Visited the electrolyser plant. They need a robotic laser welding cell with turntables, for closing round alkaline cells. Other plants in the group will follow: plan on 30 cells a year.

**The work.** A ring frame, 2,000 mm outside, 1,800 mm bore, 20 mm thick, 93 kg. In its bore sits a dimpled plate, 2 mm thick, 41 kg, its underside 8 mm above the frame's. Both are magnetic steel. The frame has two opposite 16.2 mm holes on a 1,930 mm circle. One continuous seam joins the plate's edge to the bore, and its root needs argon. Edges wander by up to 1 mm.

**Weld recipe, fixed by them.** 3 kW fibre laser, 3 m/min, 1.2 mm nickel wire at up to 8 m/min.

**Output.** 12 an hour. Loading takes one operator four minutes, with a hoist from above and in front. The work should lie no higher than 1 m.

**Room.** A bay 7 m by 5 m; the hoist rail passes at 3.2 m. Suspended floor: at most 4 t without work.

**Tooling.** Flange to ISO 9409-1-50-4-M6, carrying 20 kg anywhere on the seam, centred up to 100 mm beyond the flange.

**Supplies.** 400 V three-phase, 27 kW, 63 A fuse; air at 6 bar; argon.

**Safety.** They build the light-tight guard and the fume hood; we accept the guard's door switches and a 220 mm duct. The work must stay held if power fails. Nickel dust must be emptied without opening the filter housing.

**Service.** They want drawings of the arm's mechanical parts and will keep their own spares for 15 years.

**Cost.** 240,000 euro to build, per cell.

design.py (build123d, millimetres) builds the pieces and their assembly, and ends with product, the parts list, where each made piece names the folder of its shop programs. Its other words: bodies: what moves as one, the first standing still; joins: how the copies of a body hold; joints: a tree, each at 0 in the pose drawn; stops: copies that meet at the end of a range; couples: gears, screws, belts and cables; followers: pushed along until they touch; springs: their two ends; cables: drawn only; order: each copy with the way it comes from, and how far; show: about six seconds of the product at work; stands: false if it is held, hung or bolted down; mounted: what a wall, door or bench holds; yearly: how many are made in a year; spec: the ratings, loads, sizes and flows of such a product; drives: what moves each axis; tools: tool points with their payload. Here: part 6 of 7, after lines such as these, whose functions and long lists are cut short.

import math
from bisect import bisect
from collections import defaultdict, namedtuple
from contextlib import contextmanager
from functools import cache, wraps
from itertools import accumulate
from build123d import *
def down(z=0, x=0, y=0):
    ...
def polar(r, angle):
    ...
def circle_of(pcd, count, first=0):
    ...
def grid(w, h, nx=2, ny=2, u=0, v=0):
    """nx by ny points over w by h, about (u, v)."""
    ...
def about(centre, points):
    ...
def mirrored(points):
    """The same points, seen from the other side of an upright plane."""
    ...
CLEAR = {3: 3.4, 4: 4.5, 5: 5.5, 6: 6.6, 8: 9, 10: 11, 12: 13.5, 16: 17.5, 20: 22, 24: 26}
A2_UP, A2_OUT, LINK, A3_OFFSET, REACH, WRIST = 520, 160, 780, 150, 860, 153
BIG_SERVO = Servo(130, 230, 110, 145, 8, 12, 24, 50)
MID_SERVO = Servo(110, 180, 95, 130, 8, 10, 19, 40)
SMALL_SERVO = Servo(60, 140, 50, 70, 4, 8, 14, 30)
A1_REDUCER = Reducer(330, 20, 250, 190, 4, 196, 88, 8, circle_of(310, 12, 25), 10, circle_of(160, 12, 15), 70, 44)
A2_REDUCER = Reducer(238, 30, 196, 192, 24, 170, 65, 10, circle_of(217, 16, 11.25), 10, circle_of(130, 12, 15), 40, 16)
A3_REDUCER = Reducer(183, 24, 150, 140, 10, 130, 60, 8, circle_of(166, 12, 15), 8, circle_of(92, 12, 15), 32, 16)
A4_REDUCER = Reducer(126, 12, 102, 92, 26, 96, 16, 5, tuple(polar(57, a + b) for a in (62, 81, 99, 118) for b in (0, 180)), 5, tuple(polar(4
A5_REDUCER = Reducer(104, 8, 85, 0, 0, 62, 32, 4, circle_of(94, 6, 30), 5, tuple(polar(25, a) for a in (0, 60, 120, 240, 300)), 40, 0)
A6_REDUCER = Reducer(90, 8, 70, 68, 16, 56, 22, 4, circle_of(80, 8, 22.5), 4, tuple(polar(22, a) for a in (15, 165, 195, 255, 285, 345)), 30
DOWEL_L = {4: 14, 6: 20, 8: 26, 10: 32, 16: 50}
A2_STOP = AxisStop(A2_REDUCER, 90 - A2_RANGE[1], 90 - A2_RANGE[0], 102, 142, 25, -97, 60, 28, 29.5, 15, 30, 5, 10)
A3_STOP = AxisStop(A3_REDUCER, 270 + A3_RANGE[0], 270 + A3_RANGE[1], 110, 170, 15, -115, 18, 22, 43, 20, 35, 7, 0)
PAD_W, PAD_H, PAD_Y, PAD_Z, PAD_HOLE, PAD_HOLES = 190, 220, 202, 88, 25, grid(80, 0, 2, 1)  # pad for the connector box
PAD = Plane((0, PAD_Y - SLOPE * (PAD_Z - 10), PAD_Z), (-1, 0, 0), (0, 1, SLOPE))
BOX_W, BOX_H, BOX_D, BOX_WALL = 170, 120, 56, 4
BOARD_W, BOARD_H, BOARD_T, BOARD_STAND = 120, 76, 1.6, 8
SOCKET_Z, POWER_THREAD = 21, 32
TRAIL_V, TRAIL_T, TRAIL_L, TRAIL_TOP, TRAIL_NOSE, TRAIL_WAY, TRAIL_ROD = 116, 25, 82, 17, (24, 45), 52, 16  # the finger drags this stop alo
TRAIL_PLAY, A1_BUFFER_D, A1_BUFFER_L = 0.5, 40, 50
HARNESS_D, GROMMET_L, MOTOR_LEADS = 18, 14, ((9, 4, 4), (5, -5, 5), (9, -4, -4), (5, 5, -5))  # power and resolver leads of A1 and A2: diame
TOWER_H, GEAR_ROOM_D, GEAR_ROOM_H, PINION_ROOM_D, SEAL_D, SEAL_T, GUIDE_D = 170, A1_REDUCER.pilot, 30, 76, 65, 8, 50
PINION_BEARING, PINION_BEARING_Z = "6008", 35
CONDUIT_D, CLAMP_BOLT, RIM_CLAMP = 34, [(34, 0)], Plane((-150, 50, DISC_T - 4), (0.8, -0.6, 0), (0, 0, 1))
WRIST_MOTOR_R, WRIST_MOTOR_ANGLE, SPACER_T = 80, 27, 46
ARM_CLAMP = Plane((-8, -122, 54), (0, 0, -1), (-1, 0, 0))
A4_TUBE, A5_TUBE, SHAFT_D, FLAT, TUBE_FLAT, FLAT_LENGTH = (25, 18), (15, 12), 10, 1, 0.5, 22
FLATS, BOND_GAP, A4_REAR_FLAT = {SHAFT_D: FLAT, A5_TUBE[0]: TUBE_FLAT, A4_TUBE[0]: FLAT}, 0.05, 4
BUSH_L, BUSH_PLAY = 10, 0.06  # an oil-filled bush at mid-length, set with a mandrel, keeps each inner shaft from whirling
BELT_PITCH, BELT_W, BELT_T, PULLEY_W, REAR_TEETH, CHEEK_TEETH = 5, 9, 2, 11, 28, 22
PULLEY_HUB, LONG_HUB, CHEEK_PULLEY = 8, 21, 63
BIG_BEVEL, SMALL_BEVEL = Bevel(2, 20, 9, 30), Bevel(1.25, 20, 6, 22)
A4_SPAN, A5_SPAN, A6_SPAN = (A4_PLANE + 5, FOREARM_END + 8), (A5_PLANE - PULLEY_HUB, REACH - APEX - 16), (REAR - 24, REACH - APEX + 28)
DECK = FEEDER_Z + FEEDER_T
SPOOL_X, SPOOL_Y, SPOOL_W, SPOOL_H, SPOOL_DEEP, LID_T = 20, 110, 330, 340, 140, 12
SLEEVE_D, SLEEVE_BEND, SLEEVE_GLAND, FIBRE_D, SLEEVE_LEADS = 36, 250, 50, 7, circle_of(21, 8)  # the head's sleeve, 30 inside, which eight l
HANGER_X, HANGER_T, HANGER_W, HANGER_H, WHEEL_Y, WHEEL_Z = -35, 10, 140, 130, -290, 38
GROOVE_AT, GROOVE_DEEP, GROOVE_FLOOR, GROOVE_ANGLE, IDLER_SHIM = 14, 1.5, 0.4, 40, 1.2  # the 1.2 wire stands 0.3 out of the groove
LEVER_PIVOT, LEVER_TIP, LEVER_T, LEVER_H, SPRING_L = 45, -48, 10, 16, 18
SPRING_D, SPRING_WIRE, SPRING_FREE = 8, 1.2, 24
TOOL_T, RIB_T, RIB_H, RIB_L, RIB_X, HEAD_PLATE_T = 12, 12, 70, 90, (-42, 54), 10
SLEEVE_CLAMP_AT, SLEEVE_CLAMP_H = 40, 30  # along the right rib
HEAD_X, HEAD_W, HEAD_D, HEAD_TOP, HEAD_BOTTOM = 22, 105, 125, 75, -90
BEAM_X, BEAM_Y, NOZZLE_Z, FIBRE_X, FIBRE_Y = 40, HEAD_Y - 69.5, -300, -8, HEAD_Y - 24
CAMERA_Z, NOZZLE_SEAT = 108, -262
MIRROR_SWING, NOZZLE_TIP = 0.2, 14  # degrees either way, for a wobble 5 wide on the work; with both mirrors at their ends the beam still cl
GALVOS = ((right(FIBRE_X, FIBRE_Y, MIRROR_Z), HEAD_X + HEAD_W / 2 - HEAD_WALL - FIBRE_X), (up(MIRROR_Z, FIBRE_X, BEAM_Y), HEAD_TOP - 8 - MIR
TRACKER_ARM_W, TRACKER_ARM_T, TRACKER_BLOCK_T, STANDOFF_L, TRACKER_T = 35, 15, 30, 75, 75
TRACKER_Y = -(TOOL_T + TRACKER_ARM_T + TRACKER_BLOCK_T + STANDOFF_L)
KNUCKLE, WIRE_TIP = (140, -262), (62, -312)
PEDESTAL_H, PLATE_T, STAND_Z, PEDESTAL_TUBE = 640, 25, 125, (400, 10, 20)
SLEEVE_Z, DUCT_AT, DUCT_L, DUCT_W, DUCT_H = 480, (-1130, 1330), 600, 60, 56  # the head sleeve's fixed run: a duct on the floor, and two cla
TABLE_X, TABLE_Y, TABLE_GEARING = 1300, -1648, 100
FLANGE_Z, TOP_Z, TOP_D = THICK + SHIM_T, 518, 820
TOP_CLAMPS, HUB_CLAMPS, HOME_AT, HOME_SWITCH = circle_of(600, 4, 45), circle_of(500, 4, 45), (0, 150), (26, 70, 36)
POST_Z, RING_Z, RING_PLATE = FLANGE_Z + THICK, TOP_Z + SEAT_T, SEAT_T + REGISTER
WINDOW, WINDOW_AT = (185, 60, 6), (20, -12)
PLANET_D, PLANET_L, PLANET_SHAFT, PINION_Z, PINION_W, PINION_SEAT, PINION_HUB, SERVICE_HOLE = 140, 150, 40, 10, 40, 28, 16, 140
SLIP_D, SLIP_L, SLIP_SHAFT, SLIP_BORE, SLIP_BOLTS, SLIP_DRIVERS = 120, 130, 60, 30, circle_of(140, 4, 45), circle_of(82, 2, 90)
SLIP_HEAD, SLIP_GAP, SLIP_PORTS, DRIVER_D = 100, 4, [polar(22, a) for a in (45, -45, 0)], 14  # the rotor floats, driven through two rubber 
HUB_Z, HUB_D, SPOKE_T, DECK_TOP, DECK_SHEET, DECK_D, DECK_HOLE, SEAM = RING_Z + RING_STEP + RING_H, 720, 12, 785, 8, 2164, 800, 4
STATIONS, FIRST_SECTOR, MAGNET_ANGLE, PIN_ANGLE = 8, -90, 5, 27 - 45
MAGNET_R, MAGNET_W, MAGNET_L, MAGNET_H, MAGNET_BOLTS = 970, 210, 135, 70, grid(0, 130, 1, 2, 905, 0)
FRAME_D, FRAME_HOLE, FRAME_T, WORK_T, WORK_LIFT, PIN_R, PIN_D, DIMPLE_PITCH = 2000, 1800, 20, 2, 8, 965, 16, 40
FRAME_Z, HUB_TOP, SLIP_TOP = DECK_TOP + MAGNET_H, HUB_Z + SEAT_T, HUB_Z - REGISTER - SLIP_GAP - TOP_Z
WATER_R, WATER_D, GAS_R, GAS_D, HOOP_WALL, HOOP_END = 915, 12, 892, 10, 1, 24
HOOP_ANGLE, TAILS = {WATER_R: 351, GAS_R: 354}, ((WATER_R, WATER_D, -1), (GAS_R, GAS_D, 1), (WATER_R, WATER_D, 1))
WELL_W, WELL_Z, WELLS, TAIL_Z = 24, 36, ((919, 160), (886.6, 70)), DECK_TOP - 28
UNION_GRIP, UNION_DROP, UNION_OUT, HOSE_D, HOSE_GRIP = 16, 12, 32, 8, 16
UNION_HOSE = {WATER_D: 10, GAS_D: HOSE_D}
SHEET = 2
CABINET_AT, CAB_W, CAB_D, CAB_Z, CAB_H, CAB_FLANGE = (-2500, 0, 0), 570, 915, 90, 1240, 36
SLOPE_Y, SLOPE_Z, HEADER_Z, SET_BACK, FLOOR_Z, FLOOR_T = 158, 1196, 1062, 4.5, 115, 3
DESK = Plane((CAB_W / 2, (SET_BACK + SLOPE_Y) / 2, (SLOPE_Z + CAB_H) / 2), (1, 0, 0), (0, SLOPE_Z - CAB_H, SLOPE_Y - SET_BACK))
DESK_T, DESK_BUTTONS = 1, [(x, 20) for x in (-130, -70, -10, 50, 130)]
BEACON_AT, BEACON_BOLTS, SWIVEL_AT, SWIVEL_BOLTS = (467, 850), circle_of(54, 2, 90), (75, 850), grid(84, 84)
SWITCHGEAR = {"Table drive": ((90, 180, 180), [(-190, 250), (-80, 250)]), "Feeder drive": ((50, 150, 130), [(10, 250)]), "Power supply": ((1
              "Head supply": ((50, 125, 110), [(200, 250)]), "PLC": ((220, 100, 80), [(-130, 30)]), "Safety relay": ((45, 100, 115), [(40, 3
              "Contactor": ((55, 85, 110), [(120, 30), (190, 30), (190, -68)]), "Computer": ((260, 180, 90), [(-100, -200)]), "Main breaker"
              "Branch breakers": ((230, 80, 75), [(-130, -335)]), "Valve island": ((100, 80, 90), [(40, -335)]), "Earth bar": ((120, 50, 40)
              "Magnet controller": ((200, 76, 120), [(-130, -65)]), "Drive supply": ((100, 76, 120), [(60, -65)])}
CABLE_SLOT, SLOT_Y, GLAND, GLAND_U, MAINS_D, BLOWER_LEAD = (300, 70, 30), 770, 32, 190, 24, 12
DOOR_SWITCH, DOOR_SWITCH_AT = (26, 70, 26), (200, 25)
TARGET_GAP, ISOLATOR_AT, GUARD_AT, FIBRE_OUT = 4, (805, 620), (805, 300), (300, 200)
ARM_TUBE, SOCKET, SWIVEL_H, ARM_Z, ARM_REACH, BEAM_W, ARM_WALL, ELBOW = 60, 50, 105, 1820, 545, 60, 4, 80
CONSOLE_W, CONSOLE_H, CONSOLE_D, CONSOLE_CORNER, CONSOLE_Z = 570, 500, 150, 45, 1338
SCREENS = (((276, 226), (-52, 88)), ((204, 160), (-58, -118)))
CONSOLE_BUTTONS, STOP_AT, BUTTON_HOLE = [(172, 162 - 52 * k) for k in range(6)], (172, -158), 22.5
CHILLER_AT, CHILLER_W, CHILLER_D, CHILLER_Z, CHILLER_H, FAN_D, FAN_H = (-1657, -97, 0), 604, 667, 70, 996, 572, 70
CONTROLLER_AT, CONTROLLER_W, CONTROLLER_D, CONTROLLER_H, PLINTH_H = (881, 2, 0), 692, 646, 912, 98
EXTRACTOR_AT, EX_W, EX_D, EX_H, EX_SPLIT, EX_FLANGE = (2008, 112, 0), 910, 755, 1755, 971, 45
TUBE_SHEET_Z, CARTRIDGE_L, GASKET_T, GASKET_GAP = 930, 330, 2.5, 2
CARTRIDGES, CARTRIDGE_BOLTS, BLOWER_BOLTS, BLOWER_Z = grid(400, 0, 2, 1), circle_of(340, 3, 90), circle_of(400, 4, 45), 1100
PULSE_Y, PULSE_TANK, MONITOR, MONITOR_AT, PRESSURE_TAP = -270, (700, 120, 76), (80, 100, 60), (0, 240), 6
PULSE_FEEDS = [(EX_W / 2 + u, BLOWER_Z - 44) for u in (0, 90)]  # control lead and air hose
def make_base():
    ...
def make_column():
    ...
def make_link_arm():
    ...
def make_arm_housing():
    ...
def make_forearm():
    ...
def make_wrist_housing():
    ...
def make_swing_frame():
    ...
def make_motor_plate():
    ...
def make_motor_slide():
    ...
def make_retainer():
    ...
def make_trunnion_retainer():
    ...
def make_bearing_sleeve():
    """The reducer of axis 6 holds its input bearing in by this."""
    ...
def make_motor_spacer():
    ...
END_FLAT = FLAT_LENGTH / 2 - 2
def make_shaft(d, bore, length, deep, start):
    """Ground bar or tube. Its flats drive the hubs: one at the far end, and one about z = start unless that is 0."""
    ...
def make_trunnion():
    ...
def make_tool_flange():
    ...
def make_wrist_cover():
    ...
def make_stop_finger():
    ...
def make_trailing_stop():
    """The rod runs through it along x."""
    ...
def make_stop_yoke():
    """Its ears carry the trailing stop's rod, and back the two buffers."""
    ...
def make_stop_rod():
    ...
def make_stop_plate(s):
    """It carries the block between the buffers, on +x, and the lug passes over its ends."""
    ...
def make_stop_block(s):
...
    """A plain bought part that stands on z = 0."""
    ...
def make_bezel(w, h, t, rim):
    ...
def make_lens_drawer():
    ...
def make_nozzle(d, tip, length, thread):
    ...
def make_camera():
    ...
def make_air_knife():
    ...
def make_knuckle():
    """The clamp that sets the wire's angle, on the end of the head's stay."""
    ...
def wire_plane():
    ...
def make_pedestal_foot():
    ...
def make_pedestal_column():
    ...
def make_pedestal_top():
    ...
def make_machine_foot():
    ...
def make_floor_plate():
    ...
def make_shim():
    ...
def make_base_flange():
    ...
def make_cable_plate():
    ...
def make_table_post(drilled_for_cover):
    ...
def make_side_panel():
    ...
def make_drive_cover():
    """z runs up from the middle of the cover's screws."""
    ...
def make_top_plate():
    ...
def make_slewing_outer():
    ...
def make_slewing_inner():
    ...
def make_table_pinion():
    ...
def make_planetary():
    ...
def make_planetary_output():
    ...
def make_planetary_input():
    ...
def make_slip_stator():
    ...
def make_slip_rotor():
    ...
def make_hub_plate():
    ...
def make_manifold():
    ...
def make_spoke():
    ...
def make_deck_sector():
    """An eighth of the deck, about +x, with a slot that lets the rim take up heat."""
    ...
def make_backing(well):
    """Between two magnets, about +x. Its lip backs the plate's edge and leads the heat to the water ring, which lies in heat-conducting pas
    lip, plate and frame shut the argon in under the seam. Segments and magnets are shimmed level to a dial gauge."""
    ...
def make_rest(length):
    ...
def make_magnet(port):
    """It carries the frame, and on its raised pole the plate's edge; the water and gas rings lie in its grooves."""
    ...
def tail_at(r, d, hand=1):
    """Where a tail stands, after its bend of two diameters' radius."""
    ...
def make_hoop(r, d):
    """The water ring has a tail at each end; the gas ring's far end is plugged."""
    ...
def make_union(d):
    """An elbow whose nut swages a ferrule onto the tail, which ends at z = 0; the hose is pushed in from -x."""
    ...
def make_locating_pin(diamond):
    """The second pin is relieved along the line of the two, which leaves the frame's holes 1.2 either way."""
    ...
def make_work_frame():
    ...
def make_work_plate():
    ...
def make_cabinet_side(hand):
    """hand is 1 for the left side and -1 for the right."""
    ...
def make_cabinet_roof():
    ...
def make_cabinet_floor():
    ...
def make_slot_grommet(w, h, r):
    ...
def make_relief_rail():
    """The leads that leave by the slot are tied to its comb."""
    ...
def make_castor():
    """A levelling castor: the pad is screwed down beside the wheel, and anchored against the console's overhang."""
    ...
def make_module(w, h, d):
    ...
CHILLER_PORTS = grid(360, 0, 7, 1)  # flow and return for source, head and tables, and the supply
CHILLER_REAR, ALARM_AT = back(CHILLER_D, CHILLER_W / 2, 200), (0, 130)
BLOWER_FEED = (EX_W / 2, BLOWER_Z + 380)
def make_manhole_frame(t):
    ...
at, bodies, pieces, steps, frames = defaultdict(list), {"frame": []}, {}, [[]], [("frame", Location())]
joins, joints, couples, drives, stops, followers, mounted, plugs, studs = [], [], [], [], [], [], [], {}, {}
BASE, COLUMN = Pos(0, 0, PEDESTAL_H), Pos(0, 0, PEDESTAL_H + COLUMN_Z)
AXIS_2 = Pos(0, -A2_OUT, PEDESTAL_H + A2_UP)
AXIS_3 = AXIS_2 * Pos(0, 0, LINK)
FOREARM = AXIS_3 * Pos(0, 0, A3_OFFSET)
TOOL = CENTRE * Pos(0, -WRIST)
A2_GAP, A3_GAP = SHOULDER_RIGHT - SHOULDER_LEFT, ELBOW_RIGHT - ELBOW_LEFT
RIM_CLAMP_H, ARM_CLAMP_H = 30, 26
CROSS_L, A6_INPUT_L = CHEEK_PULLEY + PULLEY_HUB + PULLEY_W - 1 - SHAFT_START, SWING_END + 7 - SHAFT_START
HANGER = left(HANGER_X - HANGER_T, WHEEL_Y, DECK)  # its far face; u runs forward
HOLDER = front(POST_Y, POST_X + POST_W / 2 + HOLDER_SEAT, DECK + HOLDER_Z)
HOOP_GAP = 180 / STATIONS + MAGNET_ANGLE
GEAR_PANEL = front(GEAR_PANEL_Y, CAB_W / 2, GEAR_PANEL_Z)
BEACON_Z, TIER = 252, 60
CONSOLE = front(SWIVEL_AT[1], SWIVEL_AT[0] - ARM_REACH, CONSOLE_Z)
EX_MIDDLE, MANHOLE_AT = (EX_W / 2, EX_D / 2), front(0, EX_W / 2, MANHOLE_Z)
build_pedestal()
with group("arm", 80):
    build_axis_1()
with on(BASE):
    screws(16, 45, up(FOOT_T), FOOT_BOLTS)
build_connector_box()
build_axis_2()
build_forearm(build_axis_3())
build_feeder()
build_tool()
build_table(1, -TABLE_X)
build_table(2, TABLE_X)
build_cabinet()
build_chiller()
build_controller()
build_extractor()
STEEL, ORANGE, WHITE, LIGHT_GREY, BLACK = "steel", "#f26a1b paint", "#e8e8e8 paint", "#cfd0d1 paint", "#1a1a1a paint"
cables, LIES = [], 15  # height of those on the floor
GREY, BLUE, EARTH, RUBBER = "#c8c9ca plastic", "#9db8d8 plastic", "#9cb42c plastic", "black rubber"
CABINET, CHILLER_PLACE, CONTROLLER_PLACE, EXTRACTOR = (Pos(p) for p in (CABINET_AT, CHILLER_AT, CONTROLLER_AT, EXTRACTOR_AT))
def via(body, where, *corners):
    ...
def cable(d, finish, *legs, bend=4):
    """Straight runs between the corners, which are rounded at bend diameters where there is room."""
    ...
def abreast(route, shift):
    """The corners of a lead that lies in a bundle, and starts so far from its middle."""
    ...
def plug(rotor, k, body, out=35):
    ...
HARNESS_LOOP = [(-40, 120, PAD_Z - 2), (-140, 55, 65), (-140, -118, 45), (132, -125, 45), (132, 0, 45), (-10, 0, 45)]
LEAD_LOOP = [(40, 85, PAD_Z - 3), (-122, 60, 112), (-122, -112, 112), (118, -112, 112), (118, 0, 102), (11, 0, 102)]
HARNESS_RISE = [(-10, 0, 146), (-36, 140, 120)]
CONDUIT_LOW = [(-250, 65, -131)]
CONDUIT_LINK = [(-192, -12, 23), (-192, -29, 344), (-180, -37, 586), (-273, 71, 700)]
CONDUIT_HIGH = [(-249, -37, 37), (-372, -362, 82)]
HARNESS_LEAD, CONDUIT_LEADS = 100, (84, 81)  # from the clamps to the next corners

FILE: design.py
def wire_arm():
    box = BASE * PAD.location
    board = box * down(BOX_D - BOX_WALL - BOARD_STAND).location
    rim, elbow = COLUMN * RIM_CLAMP.location, AXIS_3 * ARM_CLAMP.location
    bundle = via("frame", box, (*PAD_HOLES[0], 0)) + via("frame", BASE, *LEAD_LOOP) + via("column", COLUMN, (LEAD_LOOP[-1][0], 0, 125))
    for k, (rotor, over) in enumerate((("A1 rotor", [(-20, 10, 200), (-24, 215, 240)]), ("A2 rotor", [(70, -8, 135), (190, -10, 170)]))):
        for lead, (d, u, v) in enumerate(MOTOR_LEADS[2 * k:2 * k + 2]):
            start = via("frame", board, (30 * k - 30, 29, 8), (30 * k - 30, 29, 26)) if lead else via("frame", box, (BOX_W / 2 - 20, 0, SOCKET_Z), (20, 3 * v, 30))
            cable(d, RUBBER, start, via("frame", box * Pos(*PAD_HOLES[0]), (u, v, 18 if lead else 30)), abreast(bundle, Vector(-u, 0, v))[1:],
                  via("column", COLUMN * Pos(-8 * lead, -8 * lead), *over), plug(rotor, lead, "column"), bend=3.1)
    for k in range(2, 6):
        cable(4, RUBBER, via("frame", board, (30 * (k % 3) - 30, 29 if k < 3 else -29, 8), (30 * (k % 3) - 30, 29 if k < 3 else -29, 26)), via("frame", box, (40, 3 * k - 10, 14), (40, 3 * k - 10, 0)))
    cable(12, RUBBER, via("frame", box, (BOX_W / 2 - 20, 0, SOCKET_Z), (40, 0, 2)))
    cable(5, RUBBER, via("frame", box, (30 - BOX_W / 2, 0, SOCKET_Z), (0, 0, SOCKET_Z), (0, -36, 16), (-53, -42, 12)), via("frame", board, (-53, 8, 28), (-53, 8, 8)), bend=3.1)
    cable(HARNESS_D, RUBBER, via("frame", box, (40, 0, 2)), via("frame", BASE, *HARNESS_LOOP), via("column", COLUMN, *HARNESS_RISE), via("column", rim, (0, HARNESS_LEAD, RIM_CLAMP_H), (0, 16, RIM_CLAMP_H)), bend=3.2)
    cable(CONDUIT_D, RUBBER, via("column", rim, (0, 16, RIM_CLAMP_H), (0, -CONDUIT_LEADS[0], RIM_CLAMP_H)), via("column", AXIS_2, *CONDUIT_LOW), via("link", AXIS_2, *CONDUIT_LINK),
          via("arm", AXIS_3, *CONDUIT_HIGH), via("arm", elbow, (0, CONDUIT_LEADS[1], ARM_CLAMP_H), (0, -12, ARM_CLAMP_H)), bend=3.1)
    routes = {"A3 rotor": [(0, 90, 0), (200, 130, -30)], "A4 rotor": [(0, 125, 0), (215, 125, 15)], "A6 shaft": [(0, 225, 0), (40, 240, 118)], "A5 rotor": [(0, 225, 0), (-26, 240, 112)]}
    for k, (rotor, beyond) in enumerate(routes.items()):  # side by side between the reducer and the housing's underside, inside the sweep of the link's lug
        for lead, d in enumerate((7, 5)):
            lane = AXIS_3 * Pos(-65 - 12 * k - 6 * lead, 8 * lead, 98)
            cable(d, RUBBER, via("arm", elbow, (0, -12, ARM_CLAMP_H), (0, -33, ARM_CLAMP_H)), via("arm", AXIS_3, (-64, -84, 88)), via("arm", lane, (0, -45, 0), *beyond), plug(rotor, lead, "arm", 28), bend=3.1)


def terminal(name, k=0, top=False, u=0):
    """Toward the upper or lower terminals of a module in the cabinet, from the wiring plane in front of them all."""
    (_, h, d), places = SWITCHGEAR[name]
    x, y = places[k][0] + u, places[k][1] + (0.38 if top else -0.38) * h
    return via("frame", CABINET * GEAR_PANEL.location, (x, y, 230), (x, y, d - 12))


def slot(u):
    """Down through the cabinet's floor."""
    return via("frame", CABINET, (CAB_W / 2 + u, 620, 380), (CAB_W / 2 + u, SLOT_Y, 330), (CAB_W / 2 + u, SLOT_Y, LIES))


def on_floor(*corners):
    return via("frame", Plane.XY, *((x, y, LIES) for x, y in corners))


def stud(name):
    return via(*studs[name], (0, 0, 50), (0, 0, 18))


CHILLER_BACK = [via("frame", CHILLER_PLACE, (CHILLER_W / 2 + u, CHILLER_D - 4, 200), (CHILLER_W / 2 + u, CHILLER_D + 90, 200), (CHILLER_W / 2 + u, CHILLER_D + 110, LIES)) for u, _ in CHILLER_PORTS]


def wire_cabinet():
    links = (("Main breaker", 0, "Contactor", 0, 14), ("Contactor", 0, "Contactor", 1, 14), ("Contactor", 1, "Branch breakers", 0, 14), ("Main breaker", 0, "Branch breakers", 0, 14),
             ("Branch breakers", 0, "Table drive", 0, 8), ("Branch breakers", 0, "Table drive", 1, 8), ("Branch breakers", 0, "Contactor", 2, 10), ("Branch breakers", 0, "Power supply", 0, 8),
             ("PLC", 0, "Contactor", 2, 4), ("PLC", 0, "Valve island", 0, 5), ("Drive supply", 0, "Feeder drive", 0, 6), ("Drive supply", 0, "Head supply", 0, 6), ("Power supply", 0, "PLC", 0, 6),
             ("Power supply", 0, "Computer", 0, 6), ("Power supply", 0, "Safety relay", 0, 6), ("Safety relay", 0, "Contactor", 0, 4), ("Safety relay", 0, "Contactor", 1, 4),
             ("PLC", 0, "Computer", 0, 5), ("PLC", 0, "Table drive", 0, 5), ("PLC", 0, "Table drive", 1, 5), ("PLC", 0, "Feeder drive", 0, 5), ("PLC", 0, "Head supply", 0, 5),
             ("Contactor", 1, "Drive supply", 0, 8), ("Branch breakers", 0, "Magnet controller", 0, 8), ("PLC", 0, "Magnet controller", 0, 5), ("Safety relay", 0, "PLC", 0, 4),
             ("Safety relay", 0, "Contactor", 2, 4))
    for source, i, load, j, d in links:
        cable(d, GREY, terminal(source, i, source == "Main breaker")[::-1], terminal(load, j, True))
    cable(MAINS_D, GREY, on_floor((CABINET_AT[0] + CAB_W / 2 + GLAND_U - 50, CAB_D + 10)), slot(GLAND_U)[::-1], terminal("Main breaker", u=30), bend=2.5)
    cable(8, EARTH, slot(GLAND_U)[:1], terminal("Earth bar", u=-45))
    cable(8, EARTH, terminal("Earth bar", top=True, u=45)[::-1], stud("cabinet"))
    cable(5, EARTH, terminal("Earth bar", top=True, u=20)[::-1], via("frame", CABINET, (500, 200, 480), (510, 90, 420)), stud("door"))
    cable(5, GREY, terminal("Safety relay", u=-10)[::-1], via("frame", CABINET, (DOOR_SWITCH_AT[0], 620, 340), (*DOOR_SWITCH_AT, 340), (*DOOR_SWITCH_AT, FLOOR_Z + DOOR_SWITCH[2])))
    cable(14, GREY, terminal("Branch breakers", u=90)[::-1], via("frame", CABINET, (430, 620, 380), (430, 760, 330), (430, 760, 250), (430, 680, 250)))
    for name, u, x in (("PLC", 100, 390), ("Safety relay", 10, 360)):  # the laser's control and interlock
        cable(7, GREY, terminal(name, u=u)[::-1], via("frame", CABINET, (x, 620, 380), (x, 740, 330), (x, 740, 260), (x, 680, 260)))
    cable(6, GREY, terminal("Safety relay", u=-16)[::-1], via("frame", CABINET, (460, 620, 380), (470, *GUARD_AT), (CAB_W - 30, *GUARD_AT)))
    cable(6, GREY, terminal("PLC", top=True, u=80)[::-1], via("frame", CABINET, (BEACON_AT[0], 620, CAB_H - 50), (*BEACON_AT, CAB_H - 50), (*BEACON_AT, CAB_H + BEACON_Z + 3 * TIER)))
    for k, (u, v) in enumerate(DESK_BUTTONS):
        cable(4, GREY, terminal("PLC", top=True, u=12 * k - 90)[::-1], via("frame", CABINET * DESK.location, (u, v, -90), (u, v, DESK_T - 44)))
    x, y = SWIVEL_AT
    console, face = CABINET * CONSOLE.location, CONSOLE_D / 2 + SHEET
    (_, large), (_, small) = SCREENS
    supplies, fan = about((-50, 0), (large, small)), (CONSOLE_BUTTONS[0][0] - 70, CONSOLE_BUTTONS[0][1], -30)

    def behind(spot, deep):
        return via("console", console, (*spot, -30), (*spot, face - deep))

    leads = (("Safety relay", 0, 6, behind(STOP_AT, 48)), ("Computer", -60, 7, behind(large, 40)), ("PLC", 40, 8, via("console", console, fan)),
             ("Computer", -90, 6, behind(small, 40)), ("Power supply", -30, 6, behind(supplies[0], 40)))
    for (name, u, d, end), (_, v) in zip(leads, grid(0, 30, 1, len(leads))):  # side by side in the arm's 44 bore
        cable(d, GREY, terminal(name, top=name != "Power supply", u=u)[::-1], via("frame", CABINET, (x, 620, CAB_H - 50), (x, y + v, CAB_H - 50)),
              via("swing arm", CABINET, (x, y + v, ARM_Z), (x - ARM_REACH, y + v, ARM_Z)), via("console", console, (0, CONSOLE_H / 2 - 60, -v)), end)
    cable(5, GREY, behind(supplies[0], 40)[::-1], behind(supplies[1], 40))
    for spot in CONSOLE_BUTTONS:
        cable(3, GREY, via("console", console, fan), behind(spot, 44))


def wire_units():
    for k in (0, 1):
        cable(16, BLUE, CHILLER_BACK[k], slot(-20 * k - 90)[:1:-1], via("frame", CABINET, (195 - 20 * k, 770, 200), (195 - 20 * k, 680, 200)))
    cable(12, GREY, terminal("Branch breakers", u=60)[::-1], slot(110), CHILLER_BACK[6][::-1],
          via("frame", CHILLER_PLACE, *((CHILLER_W / 2 + CHILLER_PORTS[6][0], 622, z) for z in (200, 560)), (150, 160, 560), (150, 160, CHILLER_Z + 383)))
    controller_back = [via("frame", CONTROLLER_PLACE, (u, CONTROLLER_D + 80, LIES), (u, CONTROLLER_D + 70, 180), (u, CONTROLLER_D, 180)) for u in range(120, 540, 60)]
    cable(14, GREY, terminal("Branch breakers", u=30)[::-1], slot(90), on_floor((-1900, 800), (900, 800)), controller_back[2])
    cable(8, GREY, terminal("Safety relay")[::-1], slot(70), on_floor((-1900, 820), (900, 820)), controller_back[3])
    for k, (name, u) in enumerate((("Safety relay", 16), ("PLC", 70), ("Computer", 100))):  # the controller's stop button, fieldbus, seam correction
        cable(6, GREY, terminal(name, u=u)[::-1], slot(122 + 7 * k), on_floor((-1900, 772 - 8 * k), (-1750, 852 + 8 * k), (960 + 60 * k, 852 + 8 * k)), controller_back[4 + k])
    cable(BLOWER_LEAD, GREY, terminal("Contactor", 2)[::-1], slot(50), on_floor((-1900, 790), (-1750, 840), (1800, 840), (1950, 925)),
          via("frame", EXTRACTOR, (BLOWER_FEED[0], EX_D + 90, LIES), (BLOWER_FEED[0], EX_D + 90, BLOWER_FEED[1]), (BLOWER_FEED[0], EX_D / 2 + 95, BLOWER_FEED[1])))
    for k, (hand, d) in enumerate(((1, 20), (-1, 9))):
        cable(d, "#606264 plastic", via("frame", BASE * PAD.location, (hand * (BOX_W / 2 + 24), 0, SOCKET_Z), (hand * (BOX_W / 2 + 110), 0, SOCKET_Z), (hand * 170, -40, 170)),
              via("frame", Plane.XY, (40 - 40 * hand, 400, 540), (60 - 20 * hand, 500, 220)), on_floor((120 - 20 * hand, 720 + 20 * k)), controller_back[k])
    cable(5, EARTH, terminal("Earth bar", u=-20)[::-1], slot(30), on_floor((-1900, 780), (100, 640)), via("frame", Plane.XY, (100, 500, 220)), stud("pedestal"))
    cable(5, EARTH, via("frame", EXTRACTOR, (BLOWER_FEED[0], EX_D - 60, BLOWER_FEED[1]), (EX_W - 110, EX_D - 100, BLOWER_FEED[1] - 60)), stud("extractor"))
    for k in (0, 1):  # argon and air from the works
        cable(8, BLUE, on_floor((CABINET_AT[0] + 160 + 12 * k, CAB_D + 10)), slot(12 * k - 135)[::-1], terminal("Valve island", top=True, u=20 * k - 35))
    rear = CHILLER_PLACE * CHILLER_REAR.location
    for u, v in mirrored(CHILLER_PORTS[1::2]):  # flow switches
        cable(4, GREY, via("frame", rear, (u, v + 44, -34), (u, v + 80, -34), (*ALARM_AT, -34), (*ALARM_AT, -14)))
    interlock = via("frame", CABINET, (CAB_W / 2 + 100, SLOT_Y, LIES), (CAB_W / 2 + 100, SLOT_Y, 220), (CAB_W / 2 + 100, 680, 220))
    for u, end in ((-4, interlock), (4, slot(80)[::-1] + terminal("PLC", u=85))):  # cooling alarm
        cable(6, GREY, via("frame", rear * Pos(*ALARM_AT), (u, 0, 24), (u, 0, 150)), on_floor((CHILLER_AT[0] + CHILLER_W / 2 - u, 740 - u), (-1900, 740 - u)), end)
    sheet, (lead_at, hose_at) = EXTRACTOR * Pos(*EX_MIDDLE, TUBE_SHEET_Z + FLOOR_T), PULSE_FEEDS
    level, hose_x, tank_y = lead_at[1] - TUBE_SHEET_Z - FLOOR_T, hose_at[0] - EX_W / 2, PULSE_Y + PULSE_TANK[1] / 2
    feeds = ((GREY, terminal("PLC", u=55), lead_at, [(*MONITOR_AT, level), (*MONITOR_AT, MONITOR[2])]),
             (BLUE, terminal("Valve island"), hose_at, [(hose_x, 250, level), (hose_x, 150, 90), (0, 60, 40), (0, tank_y, 40)]))
    for k, (finish, start, (u, z), end) in enumerate(feeds):
        cable(HOSE_D, finish, start[::-1], slot(40 + 20 * k), on_floor((-1900, 795), (-1750, 880 + 10 * k), (1800, 880 + 10 * k), (1950, 945 + 10 * k)),
              via("frame", EXTRACTOR, (u, EX_D + 110, LIES), (u, EX_D + 110, z)), via("frame", sheet, *end))
    for u, _ in CARTRIDGES:  # pulse valves
        side = math.copysign(1, u)
        cable(5, GREY, via("frame", sheet, (side * 25, MONITOR_AT[1] - MONITOR[1] / 2, 25), (side * 25, tank_y + 28, 45), (u - side * 35, tank_y + 28, 45)))


def wire_head():
    """The sleeve lies still from the cabinet through the floor duct to the pedestal's clamps. From there it hangs from the post, clear of the floor, in a bow that gives for axes 1 to 3;
    its loop over the forearm gives 650, enough for axes 4 and 6 to turn 350 degrees between them, which the controller is set to. Its ribs close at a radius of 200, the fibre's limit."""
    (out_x, out_z), (post_x, _, post_z), (duct_x, duct_y) = FIBRE_OUT, HOLDER.origin, DUCT_AT
    down_x, down_y, loop_z, behind = RIB_X[1] + RIB_T / 2 + SLEEVE_CLAMP_H, -TOOL_T - SLEEVE_CLAMP_AT, 650, PEDESTAL_TUBE[0] / 2 + SLEEVE_CLAMP_H
    mouth_y, mouth_z, crest = CAB_D - 45, -14, (post_x, REACH + WRIST - 520, loop_z)
    cable(SLEEVE_D, GREY, via("frame", CABINET, (out_x, mouth_y, out_z), (out_x, duct_y, out_z)),
          via("frame", Plane.XY, (duct_x - 550, duct_y, SLEEVE_CLAMP_H), (duct_x + 650, duct_y, SLEEVE_CLAMP_H), (duct_x + 650, behind, SLEEVE_Z), (560, behind, SLEEVE_Z), (520, 850, 750)),
          via("arm", AXIS_3, (post_x, 560, post_z), (post_x, -330, post_z), (post_x, -520, A3_OFFSET + loop_z)), via("flange", TOOL, (down_x, down_y, loop_z), (down_x, down_y, mouth_z)), bend=SLEEVE_BEND / SLEEVE_D)
    cable(FIBRE_D, GREY, via("frame", CABINET, (out_x, 680, out_z), (out_x, mouth_y, out_z)))
    cable(FIBRE_D, GREY, via("flange", TOOL, [0.6 * a + 0.4 * b for a, b in zip(crest, (down_x, down_y, loop_z))], (FIBRE_X, FIBRE_Y, loop_z), (FIBRE_X, FIBRE_Y, 196)), bend=30)
    cable(7, GREY, via("arm", AXIS_3, (post_x, -200, post_z), (post_x + 10, -250, DECK + 130), (150, WHEEL_Y, DECK + 110), (150, WHEEL_Y, DECK + WHEEL_Z + 30)))  # fibre and feeder lead leave by branches
    side = HEAD_X + HEAD_W / 2
    water = [[(175, y + 60, -70), (175, y, 52), (side + 22, y, 52)] for y in (BEAM_Y - 30, BEAM_Y)]
    leads = ((HOSE_D, BLUE, CHILLER_BACK[2], water[0]), (HOSE_D, BLUE, CHILLER_BACK[3], water[1]),
             (6, GREY, ("Computer", 70), [(160, -60, -70), (150, -110, CAMERA_Z + 115), (BEAM_X, BEAM_Y, CAMERA_Z + 115), (BEAM_X, BEAM_Y, CAMERA_Z + 76)]),  # camera, with its 24 V
             (7, GREY, ("Feeder drive", 0), None),
             (6, GREY, ("Computer", 40), [(-110, -70, -70), (-110, -90, 0), (-110, TRACKER_Y - 30, 0), (-110, TRACKER_Y - 30, -47)]),  # tracker, with its 24 V
             (6, BLUE, ("Valve island", 35), [(130, -130, -150), (135, BEAM_Y - 34, -215), (BEAM_X + 32, BEAM_Y - 34, -227)]),  # air knife
             (6, BLUE, ("Valve island", 15), [(150, -130, -80), (150, BEAM_Y - 10, -62), (side + 38, BEAM_Y - 10, -62)]),  # argon
             (7, GREY, ("Head supply", 0), [(160, -130, -85), (160, BEAM_Y - 30, -62), (side + 38, BEAM_Y - 30, -62)]))  # galvos
    for (d, finish, source, end), (u, v) in zip(leads, SLEEVE_LEADS):  # each is drawn up to the sleeve's mouth, and on from its other one
        x, z = out_x + u, out_z + v
        if isinstance(source, tuple):
            start = terminal(source[0], u=source[1])[::-1] + via("frame", CABINET, (x, 620, 380), (x, 730, 330), (x, 730, z))
        else:
            start = source + via("frame", CABINET, (x, SLOT_Y + v, LIES), (x, SLOT_Y + v, z))
        cable(d, finish, start, via("frame", CABINET, (x, mouth_y, z)))
        if end:
            cable(d, finish, via("flange", TOOL, (down_x + u, down_y + v, mouth_z), (down_x + u, down_y + v, -70), *end))
    hanger = AXIS_3 * HANGER.location
    wall, socket = WHEEL_Y - SPOOL_Y + SPOOL_W / 2, GUIDE_L / 2 + 4 - LEVER_TIP
    cable(1.2, STEEL, via("arm", hanger, (WHEEL_Y - SPOOL_Y + 30, SPOOL_H / 2 - 132, GROOVE_AT + 1), (wall - 20, WIRE_Z, GROOVE_AT + 1), (socket, WIRE_Z, GROOVE_AT + 1)), bend=100)
    cable(4, GREY, via("arm", hanger, (wall + 6, WIRE_Z, GROOVE_AT + 1), (-socket, WIRE_Z, GROOVE_AT + 1)))
    cable(4, GREY, via("arm", hanger, (socket, WIRE_Z, GROOVE_AT + 1), (200, WIRE_Z, GROOVE_AT + 1)), via("arm", FOREARM, (110, -640, 40)),
          via("flange", TOOL, (190, -20, -90)), via("flange", TOOL * wire_plane().location, (0, 0, -130), (0, 0, -45)), bend=20)


def wire_table(number, x):
    table, stand = f"table {number}", Pos(x, TABLE_Y)
    union = [via("frame", stand, (u, v, 300), (u, v, TOP_Z - SLIP_L)) for u, v in circle_of(90, 4)]
    leads = ((terminal("Table drive", number - 1), plug(f"{table} rotor", 0, "frame", 60), 10, GREY), (terminal("Table drive", number - 1, u=25), plug(f"{table} rotor", 1, "frame", 60), 6, GREY),
             (terminal("Magnet controller", u=60 * number - 90), union[0], 12, GREY), (terminal("Valve island", u=20 * number - 55), union[1], 8, BLUE), (terminal("Earth bar", u=20 * number), stud(table), 5, EARTH),
             (None, union[2], 10, BLUE), (None, union[3], 10, BLUE),
             (terminal("PLC", u=60 * number - 90), via("frame", stand, (32, 32, 300), (32, 32, TOP_Z - SLIP_L)), 6, GREY),
             (terminal("PLC", u=60 * number - 110), via("frame", stand, (*HOME_AT, 330), (*HOME_AT, TOP_Z + RING_PLATE)), 4, GREY))
    for k, (start, end, d, finish) in enumerate(leads):
        u = 14 * k - 55
        source = start[::-1] + slot(u - 30 * number + 30) if start else CHILLER_BACK[k - 1] + on_floor((-1400 + u, 500))
        cable(d, finish, source, on_floor((-1450 + u, 300 - 60 * number + u), (x * 0.9 + u, -250 - u), (x + u, TABLE_Y + 560)), via("frame", stand, (u, 420, 273), (u, 160, 273)), end)
    top, gap = HUB_TOP, stand * Rot(0, 0, HOOP_GAP)
    cable(12, GREY, via(table, stand, (0, 0, TOP_Z + SLIP_TOP), (0, 0, top + 110), (140, 0, top + 70), (202, 0, top + 50)))
    for u, v in SLIP_PORTS:
        cable(8, BLUE, via(table, stand, (u, v, TOP_Z + SLIP_TOP - 12), (u, v, top + 50), (70, 0.55 * v, top + 40), (130, v, top + 15), (175, v, top + 15)), bend=3.1)
    for (r, d, hand), (_, outlet) in zip(TAILS, grid(0, 28, 1, len(TAILS))):  # from the manifold over a spoke, and out under the deck
        (u, v), level = tail_at(r, d, hand), TAIL_Z - UNION_DROP
        cable(UNION_HOSE[d], BLUE, via(table, stand, (230, outlet, top + 70), (230, outlet, level + 10)),
              via(table, gap, (240 - v / 2, v + 20, level + 10), (400, v + 20, level), (700, v, level), (u - UNION_OUT + HOSE_GRIP, v, level)))
    for k in range(-STATIONS // 2, STATIONS // 2):
        round_hub = [(*polar(DECK_HOLE / 2 - 40 - 7 * abs(k), MAGNET_ANGLE + 360 * j / STATIONS), DECK_TOP + 20) for j in range(0, k, 1 if k > 0 else -1)]
        cable(6, RUBBER, via(table, stand, (210, 0, top + 70), (210, 0, DECK_TOP + 10), *round_hub),
              via(table, stand * Rot(0, 0, MAGNET_ANGLE + 360 * k / STATIONS), (DECK_HOLE / 2 - 40, 0, DECK_TOP + 20), (MAGNET_R - MAGNET_L, 0, DECK_TOP + 20)))


wire_arm()
wire_cabinet()
wire_units()
wire_head()
wire_table(1, -TABLE_X)
wire_table(2, TABLE_X)


def weld_pose(x, lift=0):
    """The joint angles that hold the nozzle, beam down, over the nearest point of a table's seam."""
    seam = math.hypot(x, TABLE_Y) - FRAME_HOLE / 2
    out = math.sqrt(seam ** 2 - BEAM_X ** 2) + BEAM_Y - WRIST - A2_OUT
    high = FRAME_Z + FRAME_T + 5 + lift - WIRE_TIP[1] - PEDESTAL_H - A2_UP
    span, fore = math.hypot(out, high), math.hypot(REACH, A3_OFFSET)
    rise = math.atan2(high, out) + math.acos((LINK ** 2 + span ** 2 - fore ** 2) / (2 * LINK * span))
    pitch = math.degrees(math.atan2(A3_OFFSET, REACH) - math.atan2(high - LINK * math.sin(rise), out - LINK * math.cos(rise)))
    a1, a2 = math.degrees(math.atan2(x, -TABLE_Y) - math.asin(BEAM_X / seam)), 90 - math.degrees(rise)
    return {axis: round(angle, 1) for axis, angle in zip(("A1", "A2", "A3", "A4", "A5", "A6"), (a1, a2, pitch - a2, 0, -pitch, 0))}


HOME = dict.fromkeys(weld_pose(0), 0)
WELD_TURN = -360  # clockwise from above: the open joint passes the tracker 125 before the beam, and the wire feeds into the pool's trailing edge
SHOW = [{"move": weld_pose(-TABLE_X, 120), "seconds": 1}, {"move": weld_pose(-TABLE_X), "seconds": 0.4},
        {"move": {"table 1": WELD_TURN, "wire feed": 1080, "mirror 1": MIRROR_SWING, "mirror 2": -MIRROR_SWING}, "seconds": 2.2, "steady": True}, {"move": weld_pose(-TABLE_X, 120), "seconds": 0.3},
        {"move": {**HOME, "A2": -10, "A3": 25, "A4": 40, "A5": -15, "A6": -50}, "seconds": 0.8}, {"move": weld_pose(TABLE_X, 120), "seconds": 0.8}, {"move": weld_pose(TABLE_X), "seconds": 0.3},
        {"move": {"table 2": WELD_TURN, "wire feed": 2160, "mirror 1": -MIRROR_SWING, "mirror 2": MIRROR_SWING}, "seconds": 2.2, "steady": True}, {"move": HOME, "seconds": 1}]


if __name__ == "__main__":
    assembly = Compound(children=[
        *[p * make_pedestal_foot() for p in at["Pedestal foot"]],  # Pedestal foot
        *[p * make_pedestal_column() for p in at["Pedestal column"]],  # Pedestal column
        *[p * make_pedestal_top() for p in at["Pedestal top"]],  # Pedestal top
        *[p * make_machine_foot() for p in at["Machine foot"]],  # Machine foot
        *[p * make_base() for p in at["Base"]],  # Base
        *[p * make_column() for p in at["Column"]],  # Column
        *[p * make_link_arm() for p in at["Link arm"]],  # Link arm
        *[p * make_arm_housing() for p in at["Arm housing"]],  # Arm housing
        *[p * make_forearm() for p in at["Forearm"]],  # Forearm
        *[p * make_wrist_housing() for p in at["Wrist housing"]],  # Wrist housing
        *[p * make_swing_frame() for p in at["Swing frame"]],  # Swing frame
        *[p * make_wrist_cover() for p in at["Wrist cover"]],  # Wrist cover
        *[p * make_motor_plate() for p in at["Motor plate"]],  # Motor plate
        *[p * make_motor_slide() for p in at["Motor slide"]],  # Motor slide
        *[p * make_retainer() for p in at["Retainer"]],  # Retainer
        *[p * make_trunnion_retainer() for p in at["Trunnion retainer"]],  # Trunnion retainer
        *[p * make_bearing_sleeve() for p in at["Bearing sleeve"]],  # Bearing sleeve
        *[p * make_motor_spacer() for p in at["Motor spacer"]],  # Motor spacer
        *[p * make_stop_finger() for p in at["Stop finger"]],  # Stop finger
        *[p * make_trailing_stop() for p in at["Trailing stop"]],  # Trailing stop
        *[p * make_stop_yoke() for p in at["Stop yoke"]],  # Stop yoke
        *[p * make_stop_rod() for p in at["Stop rod"]],  # Stop rod
        *[p * make_ring(A1_BUFFER_D, TRAIL_ROD + TRAIL_PLAY, A1_BUFFER_L) for p in at["A1 buffer"]],  # A1 buffer
        *[p * make_harness_grommet(((HARNESS_D, 0, 0),)) for p in at["Harness grommet"]],  # Harness grommet
        *[p * make_harness_grommet(MOTOR_LEADS) for p in at["Lead grommet"]],  # Lead grommet
        *[p * make_stop_plate(A2_STOP) for p in at["A2 stop plate"]],  # A2 stop plate
        *[p * make_stop_plate(A3_STOP) for p in at["A3 stop plate"]],  # A3 stop plate
        *[p * make_stop_block(A2_STOP) for p in at["A2 stop block"]],  # A2 stop block
        *[p * make_stop_block(A3_STOP) for p in at["A3 stop block"]],  # A3 stop block
        *[p * make_box(A2_STOP.tip - A2_STOP.root - 2, A2_STOP.high, A2_STOP.buffer) for p in at["A2 buffer"]],  # A2 buffer
        *[p * make_box(A3_STOP.tip - A3_STOP.root - 2, A3_STOP.high, A3_STOP.buffer) for p in at["A3 buffer"]],  # A3 buffer
        *[p * make_grease_fitting(True) for p in at["Grease nipple"]],  # Grease nipple
        *[p * make_grease_fitting(False) for p in at["Grease plug"]],  # Grease plug
        *[p * make_plug(A2_REDUCER.bore + 1, 8, 2) for p in at["Sealing cap"]],  # Sealing cap
        *[p * make_connector_box() for p in at["Connector box"]],  # Connector box
        *[p * make_resolver_board() for p in at["Resolver board"]],  # Resolver board
        *[p * make_insert() for p in at["Insert"]],  # Insert
        *[p * make_panel_device(40, 26, 20, POWER_THREAD) for p in at["Motor socket"]],  # Motor socket
        *[p * make_panel_device(28, 24, 30) for p in at["Data socket"]],  # Data socket
        *[p * make_panel_nut(22, 27) for p in at["Panel nut"]],  # Panel nut
        *[p * make_panel_nut(GLAND, 41) for p in at["Gland nut"]],  # Gland nut
        *[p * make_gland(BLOWER_LEAD) for p in at["Blower gland"]],  # Blower gland
        *[p * make_gland(MAINS_D) for p in at["Cable gland"]],  # Cable gland
        *[p * make_relief_rail() for p in at["Relief rail"]],  # Relief rail
        *[p * make_earth_stud() for p in at["Earth stud"]],  # Earth stud
        *[p * make_plug(SERVICE_HOLE + 1, 12, 3) for p in at["Service cap"]],  # Service cap
        *[p * make_plug(GAS_D - 2 * HOOP_WALL - 0.06, 8, HOOP_WALL) for p in at["Tube plug"]],  # Tube plug
        *[p * make_manhole_frame(GASKET_T) for p in at["Hatch gasket"]],  # Hatch gasket
        *[p * make_bush(A4_TUBE[1] - 0.04, A5_TUBE[0] + BUSH_PLAY, BUSH_L) for p in at["A5 bush"]],  # A5 bush
        *[p * make_bush(A5_TUBE[1] - 0.04, SHAFT_D + BUSH_PLAY, BUSH_L) for p in at["A6 bush"]],  # A6 bush
        *[p * make_slot_grommet(*WINDOW) for p in at["Window grommet"]],  # Window grommet
        *[p * make_slot_grommet(*CABLE_SLOT) for p in at["Slot grommet"]],  # Slot grommet
        *[p * make_module(*DOOR_SWITCH) for p in at["Door switch"]],  # Door switch
        *[p * make_clinch_nut(4) for p in at["Clinch nut M4"]],  # Clinch nut M4
        *[p * make_clinch_nut(5) for p in at["Clinch nut M5"]],  # Clinch nut M5
        *[p * make_clinch_nut(6) for p in at["Clinch nut M6"]],  # Clinch nut M6
        *[p * make_ring(12, 6.4, 1.6) for p in at["Washer M6"]],  # Washer M6
        *[p * make_conduit_clamp(RIM_CLAMP_H) for p in at["Tall conduit clamp"]],  # Tall conduit clamp
        *[p * make_conduit_clamp(ARM_CLAMP_H) for p in at["Low conduit clamp"]],  # Low conduit clamp
        *[p * make_servo(BIG_SERVO) for p in at["Large servo"]],  # Large servo
        *[p * make_rotor(BIG_SERVO) for p in at["Large rotor"]],  # Large rotor
        *[p * make_brake(BIG_SERVO) for p in at["Large brake"]],  # Large brake
        *[p * make_resolver(BIG_SERVO) for p in at["Large resolver"]],  # Large resolver
        *[p * make_o_ring(flange_ring(BIG_SERVO)) for p in at["Large O-ring"]],  # Large O-ring
        *[p * make_servo(MID_SERVO) for p in at["Medium servo"]],  # Medium servo
        *[p * make_rotor(MID_SERVO) for p in at["Medium rotor"]],  # Medium rotor
        *[p * make_brake(MID_SERVO) for p in at["Medium brake"]],  # Medium brake
        *[p * make_resolver(MID_SERVO) for p in at["Medium resolver"]],  # Medium resolver
        *[p * make_o_ring(flange_ring(MID_SERVO)) for p in at["Medium O-ring"]],  # Medium O-ring
        *[p * make_servo(SMALL_SERVO) for p in at["Small servo"]],  # Small servo
        *[p * make_rotor(SMALL_SERVO) for p in at["Small rotor"]],  # Small rotor
        *[p * make_brake(SMALL_SERVO) for p in at["Small brake"]],  # Small brake

        *[p * make_resolver(SMALL_SERVO) for p in at["Small resolver"]],  # Small resolver
        *[p * make_ring(SEAL_D, GUIDE_D, SEAL_T) for p in at["A1 seal"]],  # A1 seal
        *[p * make_reducer(A1_REDUCER) for p in at["A1 reducer"]],  # A1 reducer
        *[p * make_reducer_output(A1_REDUCER) for p in at["A1 reducer output"]],  # A1 reducer output
        *[p * make_centre_gear() for p in at["A1 centre gear"]],  # A1 centre gear
        *[p * make_a1_pinion() for p in at["A1 pinion"]],  # A1 pinion
        *[p * make_reducer(A2_REDUCER) for p in at["A2 reducer"]],  # A2 reducer
        *[p * make_reducer_output(A2_REDUCER) for p in at["A2 reducer output"]],  # A2 reducer output
        *[p * make_o_ring(pilot_ring(A2_REDUCER)) for p in at["A2 O-ring"]],  # A2 O-ring
        *[p * make_input_gear(A2_REDUCER, BIG_SERVO, A2_GAP) for p in at["A2 input gear"]],  # A2 input gear
        *[p * make_reducer(A3_REDUCER) for p in at["A3 reducer"]],  # A3 reducer
        *[p * make_reducer_output(A3_REDUCER) for p in at["A3 reducer output"]],  # A3 reducer output
        *[p * make_o_ring(pilot_ring(A3_REDUCER)) for p in at["A3 O-ring"]],  # A3 O-ring
        *[p * make_input_gear(A3_REDUCER, MID_SERVO, A3_GAP) for p in at["A3 input gear"]],  # A3 input gear
        *[p * make_reducer(A4_REDUCER) for p in at["A4 reducer"]],  # A4 reducer
        *[p * make_reducer_output(A4_REDUCER) for p in at["A4 reducer output"]],  # A4 reducer output
        *[p * make_o_ring(pilot_ring(A4_REDUCER)) for p in at["A4 O-ring"]],  # A4 O-ring
        *[p * make_wave_generator(A4_REDUCER) for p in at["A4 wave generator"]],  # A4 wave generator
        *[p * make_reducer(A5_REDUCER) for p in at["A5 reducer"]],  # A5 reducer
        *[p * make_reducer_output(A5_REDUCER) for p in at["A5 reducer output"]],  # A5 reducer output
        *[p * make_wave_generator(A5_REDUCER) for p in at["A5 wave generator"]],  # A5 wave generator
        *[p * make_reducer(A6_REDUCER) for p in at["A6 reducer"]],  # A6 reducer
        *[p * make_reducer_output(A6_REDUCER) for p in at["A6 reducer output"]],  # A6 reducer output
        *[p * make_o_ring(pilot_ring(A6_REDUCER)) for p in at["A6 O-ring"]],  # A6 O-ring
        *[p * make_wave_generator(A6_REDUCER) for p in at["A6 wave generator"]],  # A6 wave generator
        *[p * make_shaft(*A4_TUBE, A4_SPAN[1] - A4_SPAN[0], FLAT, A4_REAR_FLAT) for p in at["A4 shaft"]],  # A4 shaft
        *[p * make_shaft(*A5_TUBE, A5_SPAN[1] - A5_SPAN[0], TUBE_FLAT, END_FLAT) for p in at["A5 shaft"]],  # A5 shaft
        *[p * make_shaft(SHAFT_D, 0, A6_SPAN[1] - A6_SPAN[0], FLAT, END_FLAT) for p in at["A6 shaft"]],  # A6 shaft
        *[p * make_shaft(SHAFT_D, 0, CROSS_L, FLAT, END_FLAT) for p in at["Cross shaft"]],  # Cross shaft
        *[p * make_shaft(SHAFT_D, 0, A6_INPUT_L, FLAT, END_FLAT) for p in at["A6 input shaft"]],  # A6 input shaft
        *[p * make_trunnion() for p in at["Trunnion"]],  # Trunnion
        *[p * make_tool_flange() for p in at["Tool flange"]],  # Tool flange
        *[p * make_ring(4, 0, DOWEL_L[4]) for p in at["Dowel 4"]],  # Dowel 4
        *[p * make_ring(6, 0, DOWEL_L[6]) for p in at["Dowel 6"]],  # Dowel 6
        *[p * make_ring(8, 0, DOWEL_L[8]) for p in at["Dowel 8"]],  # Dowel 8
        *[p * make_ring(10, 0, DOWEL_L[10]) for p in at["Dowel 10"]],  # Dowel 10
        *[p * make_ring(16, 0, DOWEL_L[16]) for p in at["Dowel 16"]],  # Dowel 16
        *[p * make_bevel(BIG_BEVEL, A5_TUBE[0], 0) for p in at["Large bevel"]],  # Large bevel
        *[p * make_bevel(BIG_BEVEL, SHAFT_D, 180 / BIG_BEVEL.teeth) for p in at["Large mating bevel"]],  # Large mating bevel
        *[p * make_bevel(SMALL_BEVEL, SHAFT_D, 0) for p in at["Small bevel"]],  # Small bevel
        *[p * make_bevel(SMALL_BEVEL, SHAFT_D, 180 / SMALL_BEVEL.teeth) for p in at["Small mating bevel"]],  # Small mating bevel
        *[p * make_pulley(REAR_TEETH, A4_TUBE[0], PULLEY_HUB, True) for p in at["A4 pulley"]],  # A4 pulley
        *[p * make_pulley(REAR_TEETH, A5_TUBE[0], PULLEY_HUB, True) for p in at["A5 pulley"]],  # A5 pulley
        *[p * make_pulley(REAR_TEETH, SMALL_SERVO.shaft, PULLEY_HUB, False) for p in at["Motor pulley"]],  # Motor pulley
        *[p * make_pulley(REAR_TEETH, SMALL_SERVO.shaft, LONG_HUB, False) for p in at["Long motor pulley"]],  # Long motor pulley
        *[p * make_pulley(CHEEK_TEETH, SHAFT_D, PULLEY_HUB, True) for p in at["Cheek pulley"]],  # Cheek pulley
        *[p * make_pulley(CHEEK_TEETH, SHAFT_D, PULLEY_HUB, False) for p in at["Plain cheek pulley"]],  # Plain cheek pulley
        *[p * make_roller_hub() for p in at["Roller hub"]],  # Roller hub
        *[p * make_roller() for p in at["Tension roller"]],  # Tension roller
        *[p * make_belt(REAR_TEETH, WRIST_MOTOR_R) for p in at["Rear belt"]],  # Rear belt
        *[p * make_cheek_belt() for p in at["Cheek belt"]],  # Cheek belt
        *[p * make_coupling() for p in at["Coupling"]],  # Coupling
        *[p * make_race("6800", False) for p in at["Bearing 6800 inner ring"]],  # Bearing 6800 inner ring
        *[p * make_race("6800", True) for p in at["Bearing 6800 outer ring"]],  # Bearing 6800 outer ring
        *[p * make_race("6802", False) for p in at["Bearing 6802 inner ring"]],  # Bearing 6802 inner ring
        *[p * make_race("6802", True) for p in at["Bearing 6802 outer ring"]],  # Bearing 6802 outer ring
        *[p * make_race("6805", False) for p in at["Bearing 6805 inner ring"]],  # Bearing 6805 inner ring
        *[p * make_race("6805", True) for p in at["Bearing 6805 outer ring"]],  # Bearing 6805 outer ring
        *[p * make_race("6200", False) for p in at["Bearing 6200 inner ring"]],  # Bearing 6200 inner ring
        *[p * make_race("6200", True) for p in at["Bearing 6200 outer ring"]],  # Bearing 6200 outer ring
        *[p * make_race("3200", False) for p in at["Bearing 3200 inner ring"]],  # Bearing 3200 inner ring
        *[p * make_race("3200", True) for p in at["Bearing 3200 outer ring"]],  # Bearing 3200 outer ring
        *[p * make_race(PINION_BEARING, False) for p in at["Bearing 6008 inner ring"]],  # Bearing 6008 inner ring
        *[p * make_race(PINION_BEARING, True) for p in at["Bearing 6008 outer ring"]],  # Bearing 6008 outer ring
        *[p * make_feeder_plate() for p in at["Feeder plate"]],  # Feeder plate
        *[p * make_post() for p in at["Post"]],  # Post
        *[p * make_post_cap() for p in at["Post cap"]],  # Post cap
        *[p * make_hose_holder() for p in at["Hose holder"]],  # Hose holder
        *[p * make_sleeve_insert() for p in at["Sleeve insert"]],  # Sleeve insert
        *[p * make_spool_post() for p in at["Spool post"]],  # Spool post
        *[p * make_hanger() for p in at["Hanger"]],  # Hanger
        *[p * make_spool_case() for p in at["Spool case"]],  # Spool case
        *[p * make_spool_axle() for p in at["Spool axle"]],  # Spool axle
        *[p * make_spool() for p in at["Spool"]],  # Spool
        *[p * make_spool_lid() for p in at["Spool lid"]],  # Spool lid
        *[p * make_gearmotor() for p in at["Gearmotor"]],  # Gearmotor
        *[p * make_gearmotor_shaft() for p in at["Gearmotor shaft"]],  # Gearmotor shaft
        *[p * make_gearmotor_end() for p in at["Gearmotor end"]],  # Gearmotor end
        *[p * make_drive_wheel() for p in at["Drive wheel"]],  # Drive wheel
        *[p * make_wire_guide() for p in at["Wire guide"]],  # Wire guide
        *[p * make_guide_fitting(True) for p in at["Guide tip"]],  # Guide tip
        *[p * make_guide_fitting(False) for p in at["Liner socket"]],  # Liner socket
        *[p * make_wire_eye() for p in at["Wire eye"]],  # Wire eye
        *[p * make_lever() for p in at["Lever"]],  # Lever
        *[p * make_ring(16, 10.1, IDLER_SHIM) for p in at["Idler shim"]],  # Idler shim
        *[p * make_shoulder_screw(8, LEVER_T, 6, 9.5, 13, 5.5) for p in at["Shoulder screw"]],  # Shoulder screw
        *[p * make_ring(SPRING_D, SPRING_D - 2 * SPRING_WIRE, SPRING_L) for p in at["Lever spring"]],  # Lever spring
        *[p * make_tool_plate() for p in at["Tool plate"]],  # Tool plate
        *[p * make_tool_rib() for p in at["Tool rib"]],  # Tool rib
        *[p * make_centring_ring() for p in at["Centring ring"]],  # Centring ring
        *[p * make_conduit_clamp(SLEEVE_CLAMP_H, SLEEVE_D, 0) for p in at["Sleeve clamp"]],  # Sleeve clamp
        *[p * make_head_plate() for p in at["Head plate"]],  # Head plate
        *[p * make_tracker_arm() for p in at["Tracker arm"]],  # Tracker arm
        *[p * make_tracker_block() for p in at["Tracker block"]],  # Tracker block
        *[p * make_ring(16, CLEAR[6], STANDOFF_L) for p in at["Standoff"]],  # Standoff
        *[p * make_tracker() for p in at["Seam tracker"]],  # Seam tracker
        *[p * make_tracker_shield() for p in at["Tracker shield"]],  # Tracker shield
        *[p * make_head() for p in at["Head"]],  # Head
        *[p * make_knuckle() for p in at["Knuckle"]],  # Knuckle
        *[p * make_nozzle(24, 6, 72, 12) for p in at["Wire nozzle"]],  # Wire nozzle
        *[p * make_nozzle(30, NOZZLE_TIP, NOZZLE_SEAT - NOZZLE_Z, 24) for p in at["Gas nozzle"]],  # Gas nozzle
        *[p * make_camera() for p in at["Camera"]],  # Camera
        *[p * make_air_knife() for p in at["Air knife"]],  # Air knife
        *[p * make_bezel(104, 92, 12, 14) for p in at["Head bezel"]],  # Head bezel
        *[p * make_box(76, 64, 2) for p in at["Head display"]],  # Head display
        *[p * make_lens_drawer() for p in at["Lens drawer"]],  # Lens drawer
        *[p * make_galvo(GALVOS[0][1]) for p in at["Long galvo"]],  # Long galvo
        *[p * make_galvo(GALVOS[1][1]) for p in at["Short galvo"]],  # Short galvo
        *[p * make_galvo_mirror() for p in at["Mirror"]],  # Mirror
        *[p * make_floor_plate() for p in at["Floor plate"]],  # Floor plate
        *[p * make_shim() for p in at["Shim"]],  # Shim
        *[p * make_base_flange() for p in at["Base flange"]],  # Base flange
        *[p * make_table_post(False) for p in at["Table post"]],  # Table post
        *[p * make_table_post(True) for p in at["Cover post"]],  # Cover post
        *[p * make_side_panel() for p in at["Side panel"]],  # Side panel
        *[p * make_top_plate() for p in at["Top plate"]],  # Top plate
        *[p * make_cable_plate() for p in at["Cable plate"]],  # Cable plate
        *[p * make_drive_cover() for p in at["Drive cover"]],  # Drive cover
        *[p * make_slip_stator() for p in at["Slip ring"]],  # Slip ring
        *[p * make_slip_rotor() for p in at["Slip ring rotor"]],  # Slip ring rotor
        *[p * make_ring(DRIVER_D + 0.4, CLEAR[5], RING_PLATE + SLIP_GAP) for p in at["Driver bush"]],  # Driver bush
        *[p * make_module(*HOME_SWITCH) for p in at["Home switch"]],  # Home switch
        *[p * make_planetary() for p in at["Planetary"]],  # Planetary
        *[p * make_planetary_output() for p in at["Planetary output"]],  # Planetary output
        *[p * make_planetary_input() for p in at["Planetary input"]],  # Planetary input
        *[p * make_table_pinion() for p in at["Table pinion"]],  # Table pinion
        *[p * make_ring(50, 10.5, 4) for p in at["Pinion washer"]],  # Pinion washer
        *[p * make_slewing_outer() for p in at["Slewing ring"]],  # Slewing ring
        *[p * make_slewing_inner() for p in at["Ring gear"]],  # Ring gear
        *[p * make_hub_plate() for p in at["Hub plate"]],  # Hub plate
        *[p * make_spoke() for p in at["Spoke"]],  # Spoke
        *[p * make_deck_sector() for p in at["Deck sector"]],  # Deck sector
        *[p * make_magnet(False) for p in at["Magnet"]],  # Magnet
        *[p * make_magnet(True) for p in at["Magnet with port"]],  # Magnet with port
        *[p * make_fitting() for p in at["Hose fitting"]],  # Hose fitting
        *[p * make_locating_pin(False) for p in at["Locating pin"]],  # Locating pin
        *[p * make_locating_pin(True) for p in at["Diamond pin"]],  # Diamond pin
        *[p * make_ring(21, 8.4, 4) for p in at["Pin washer"]],  # Pin washer
        *[p * make_backing(False) for p in at["Backing segment"]],  # Backing segment
        *[p * make_backing(True) for p in at["Feed segment"]],  # Feed segment
        *[p * make_rest(FRAME_Z + WORK_LIFT - DECK_TOP) for p in at["Short rest"]],  # Short rest
        *[p * make_rest(FRAME_Z + WORK_LIFT - HUB_TOP) for p in at["Tall rest"]],  # Tall rest
        *[p * make_manifold() for p in at["Manifold"]],  # Manifold
        *[p * make_hoop(WATER_R, WATER_D) for p in at["Water ring"]],  # Water ring
        *[p * make_hoop(GAS_R, GAS_D) for p in at["Gas ring"]],  # Gas ring
        *[p * make_union(WATER_D) for p in at["Water union"]],  # Water union
        *[p * make_union(GAS_D) for p in at["Gas union"]],  # Gas union
        *[p * make_work_frame() for p in at["Work frame"]],  # Work frame
        *[p * make_work_plate() for p in at["Work plate"]],  # Work plate
        *[p * make_cabinet_floor() for p in at["Cabinet floor"]],  # Cabinet floor
        *[p * make_castor() for p in at["Castor"]],  # Castor
        *[p * make_cabinet_side(1) for p in at["Left side"]],  # Left side
        *[p * make_cabinet_side(-1) for p in at["Right side"]],  # Right side
        *[p * make_cabinet_roof() for p in at["Cabinet roof"]],  # Cabinet roof
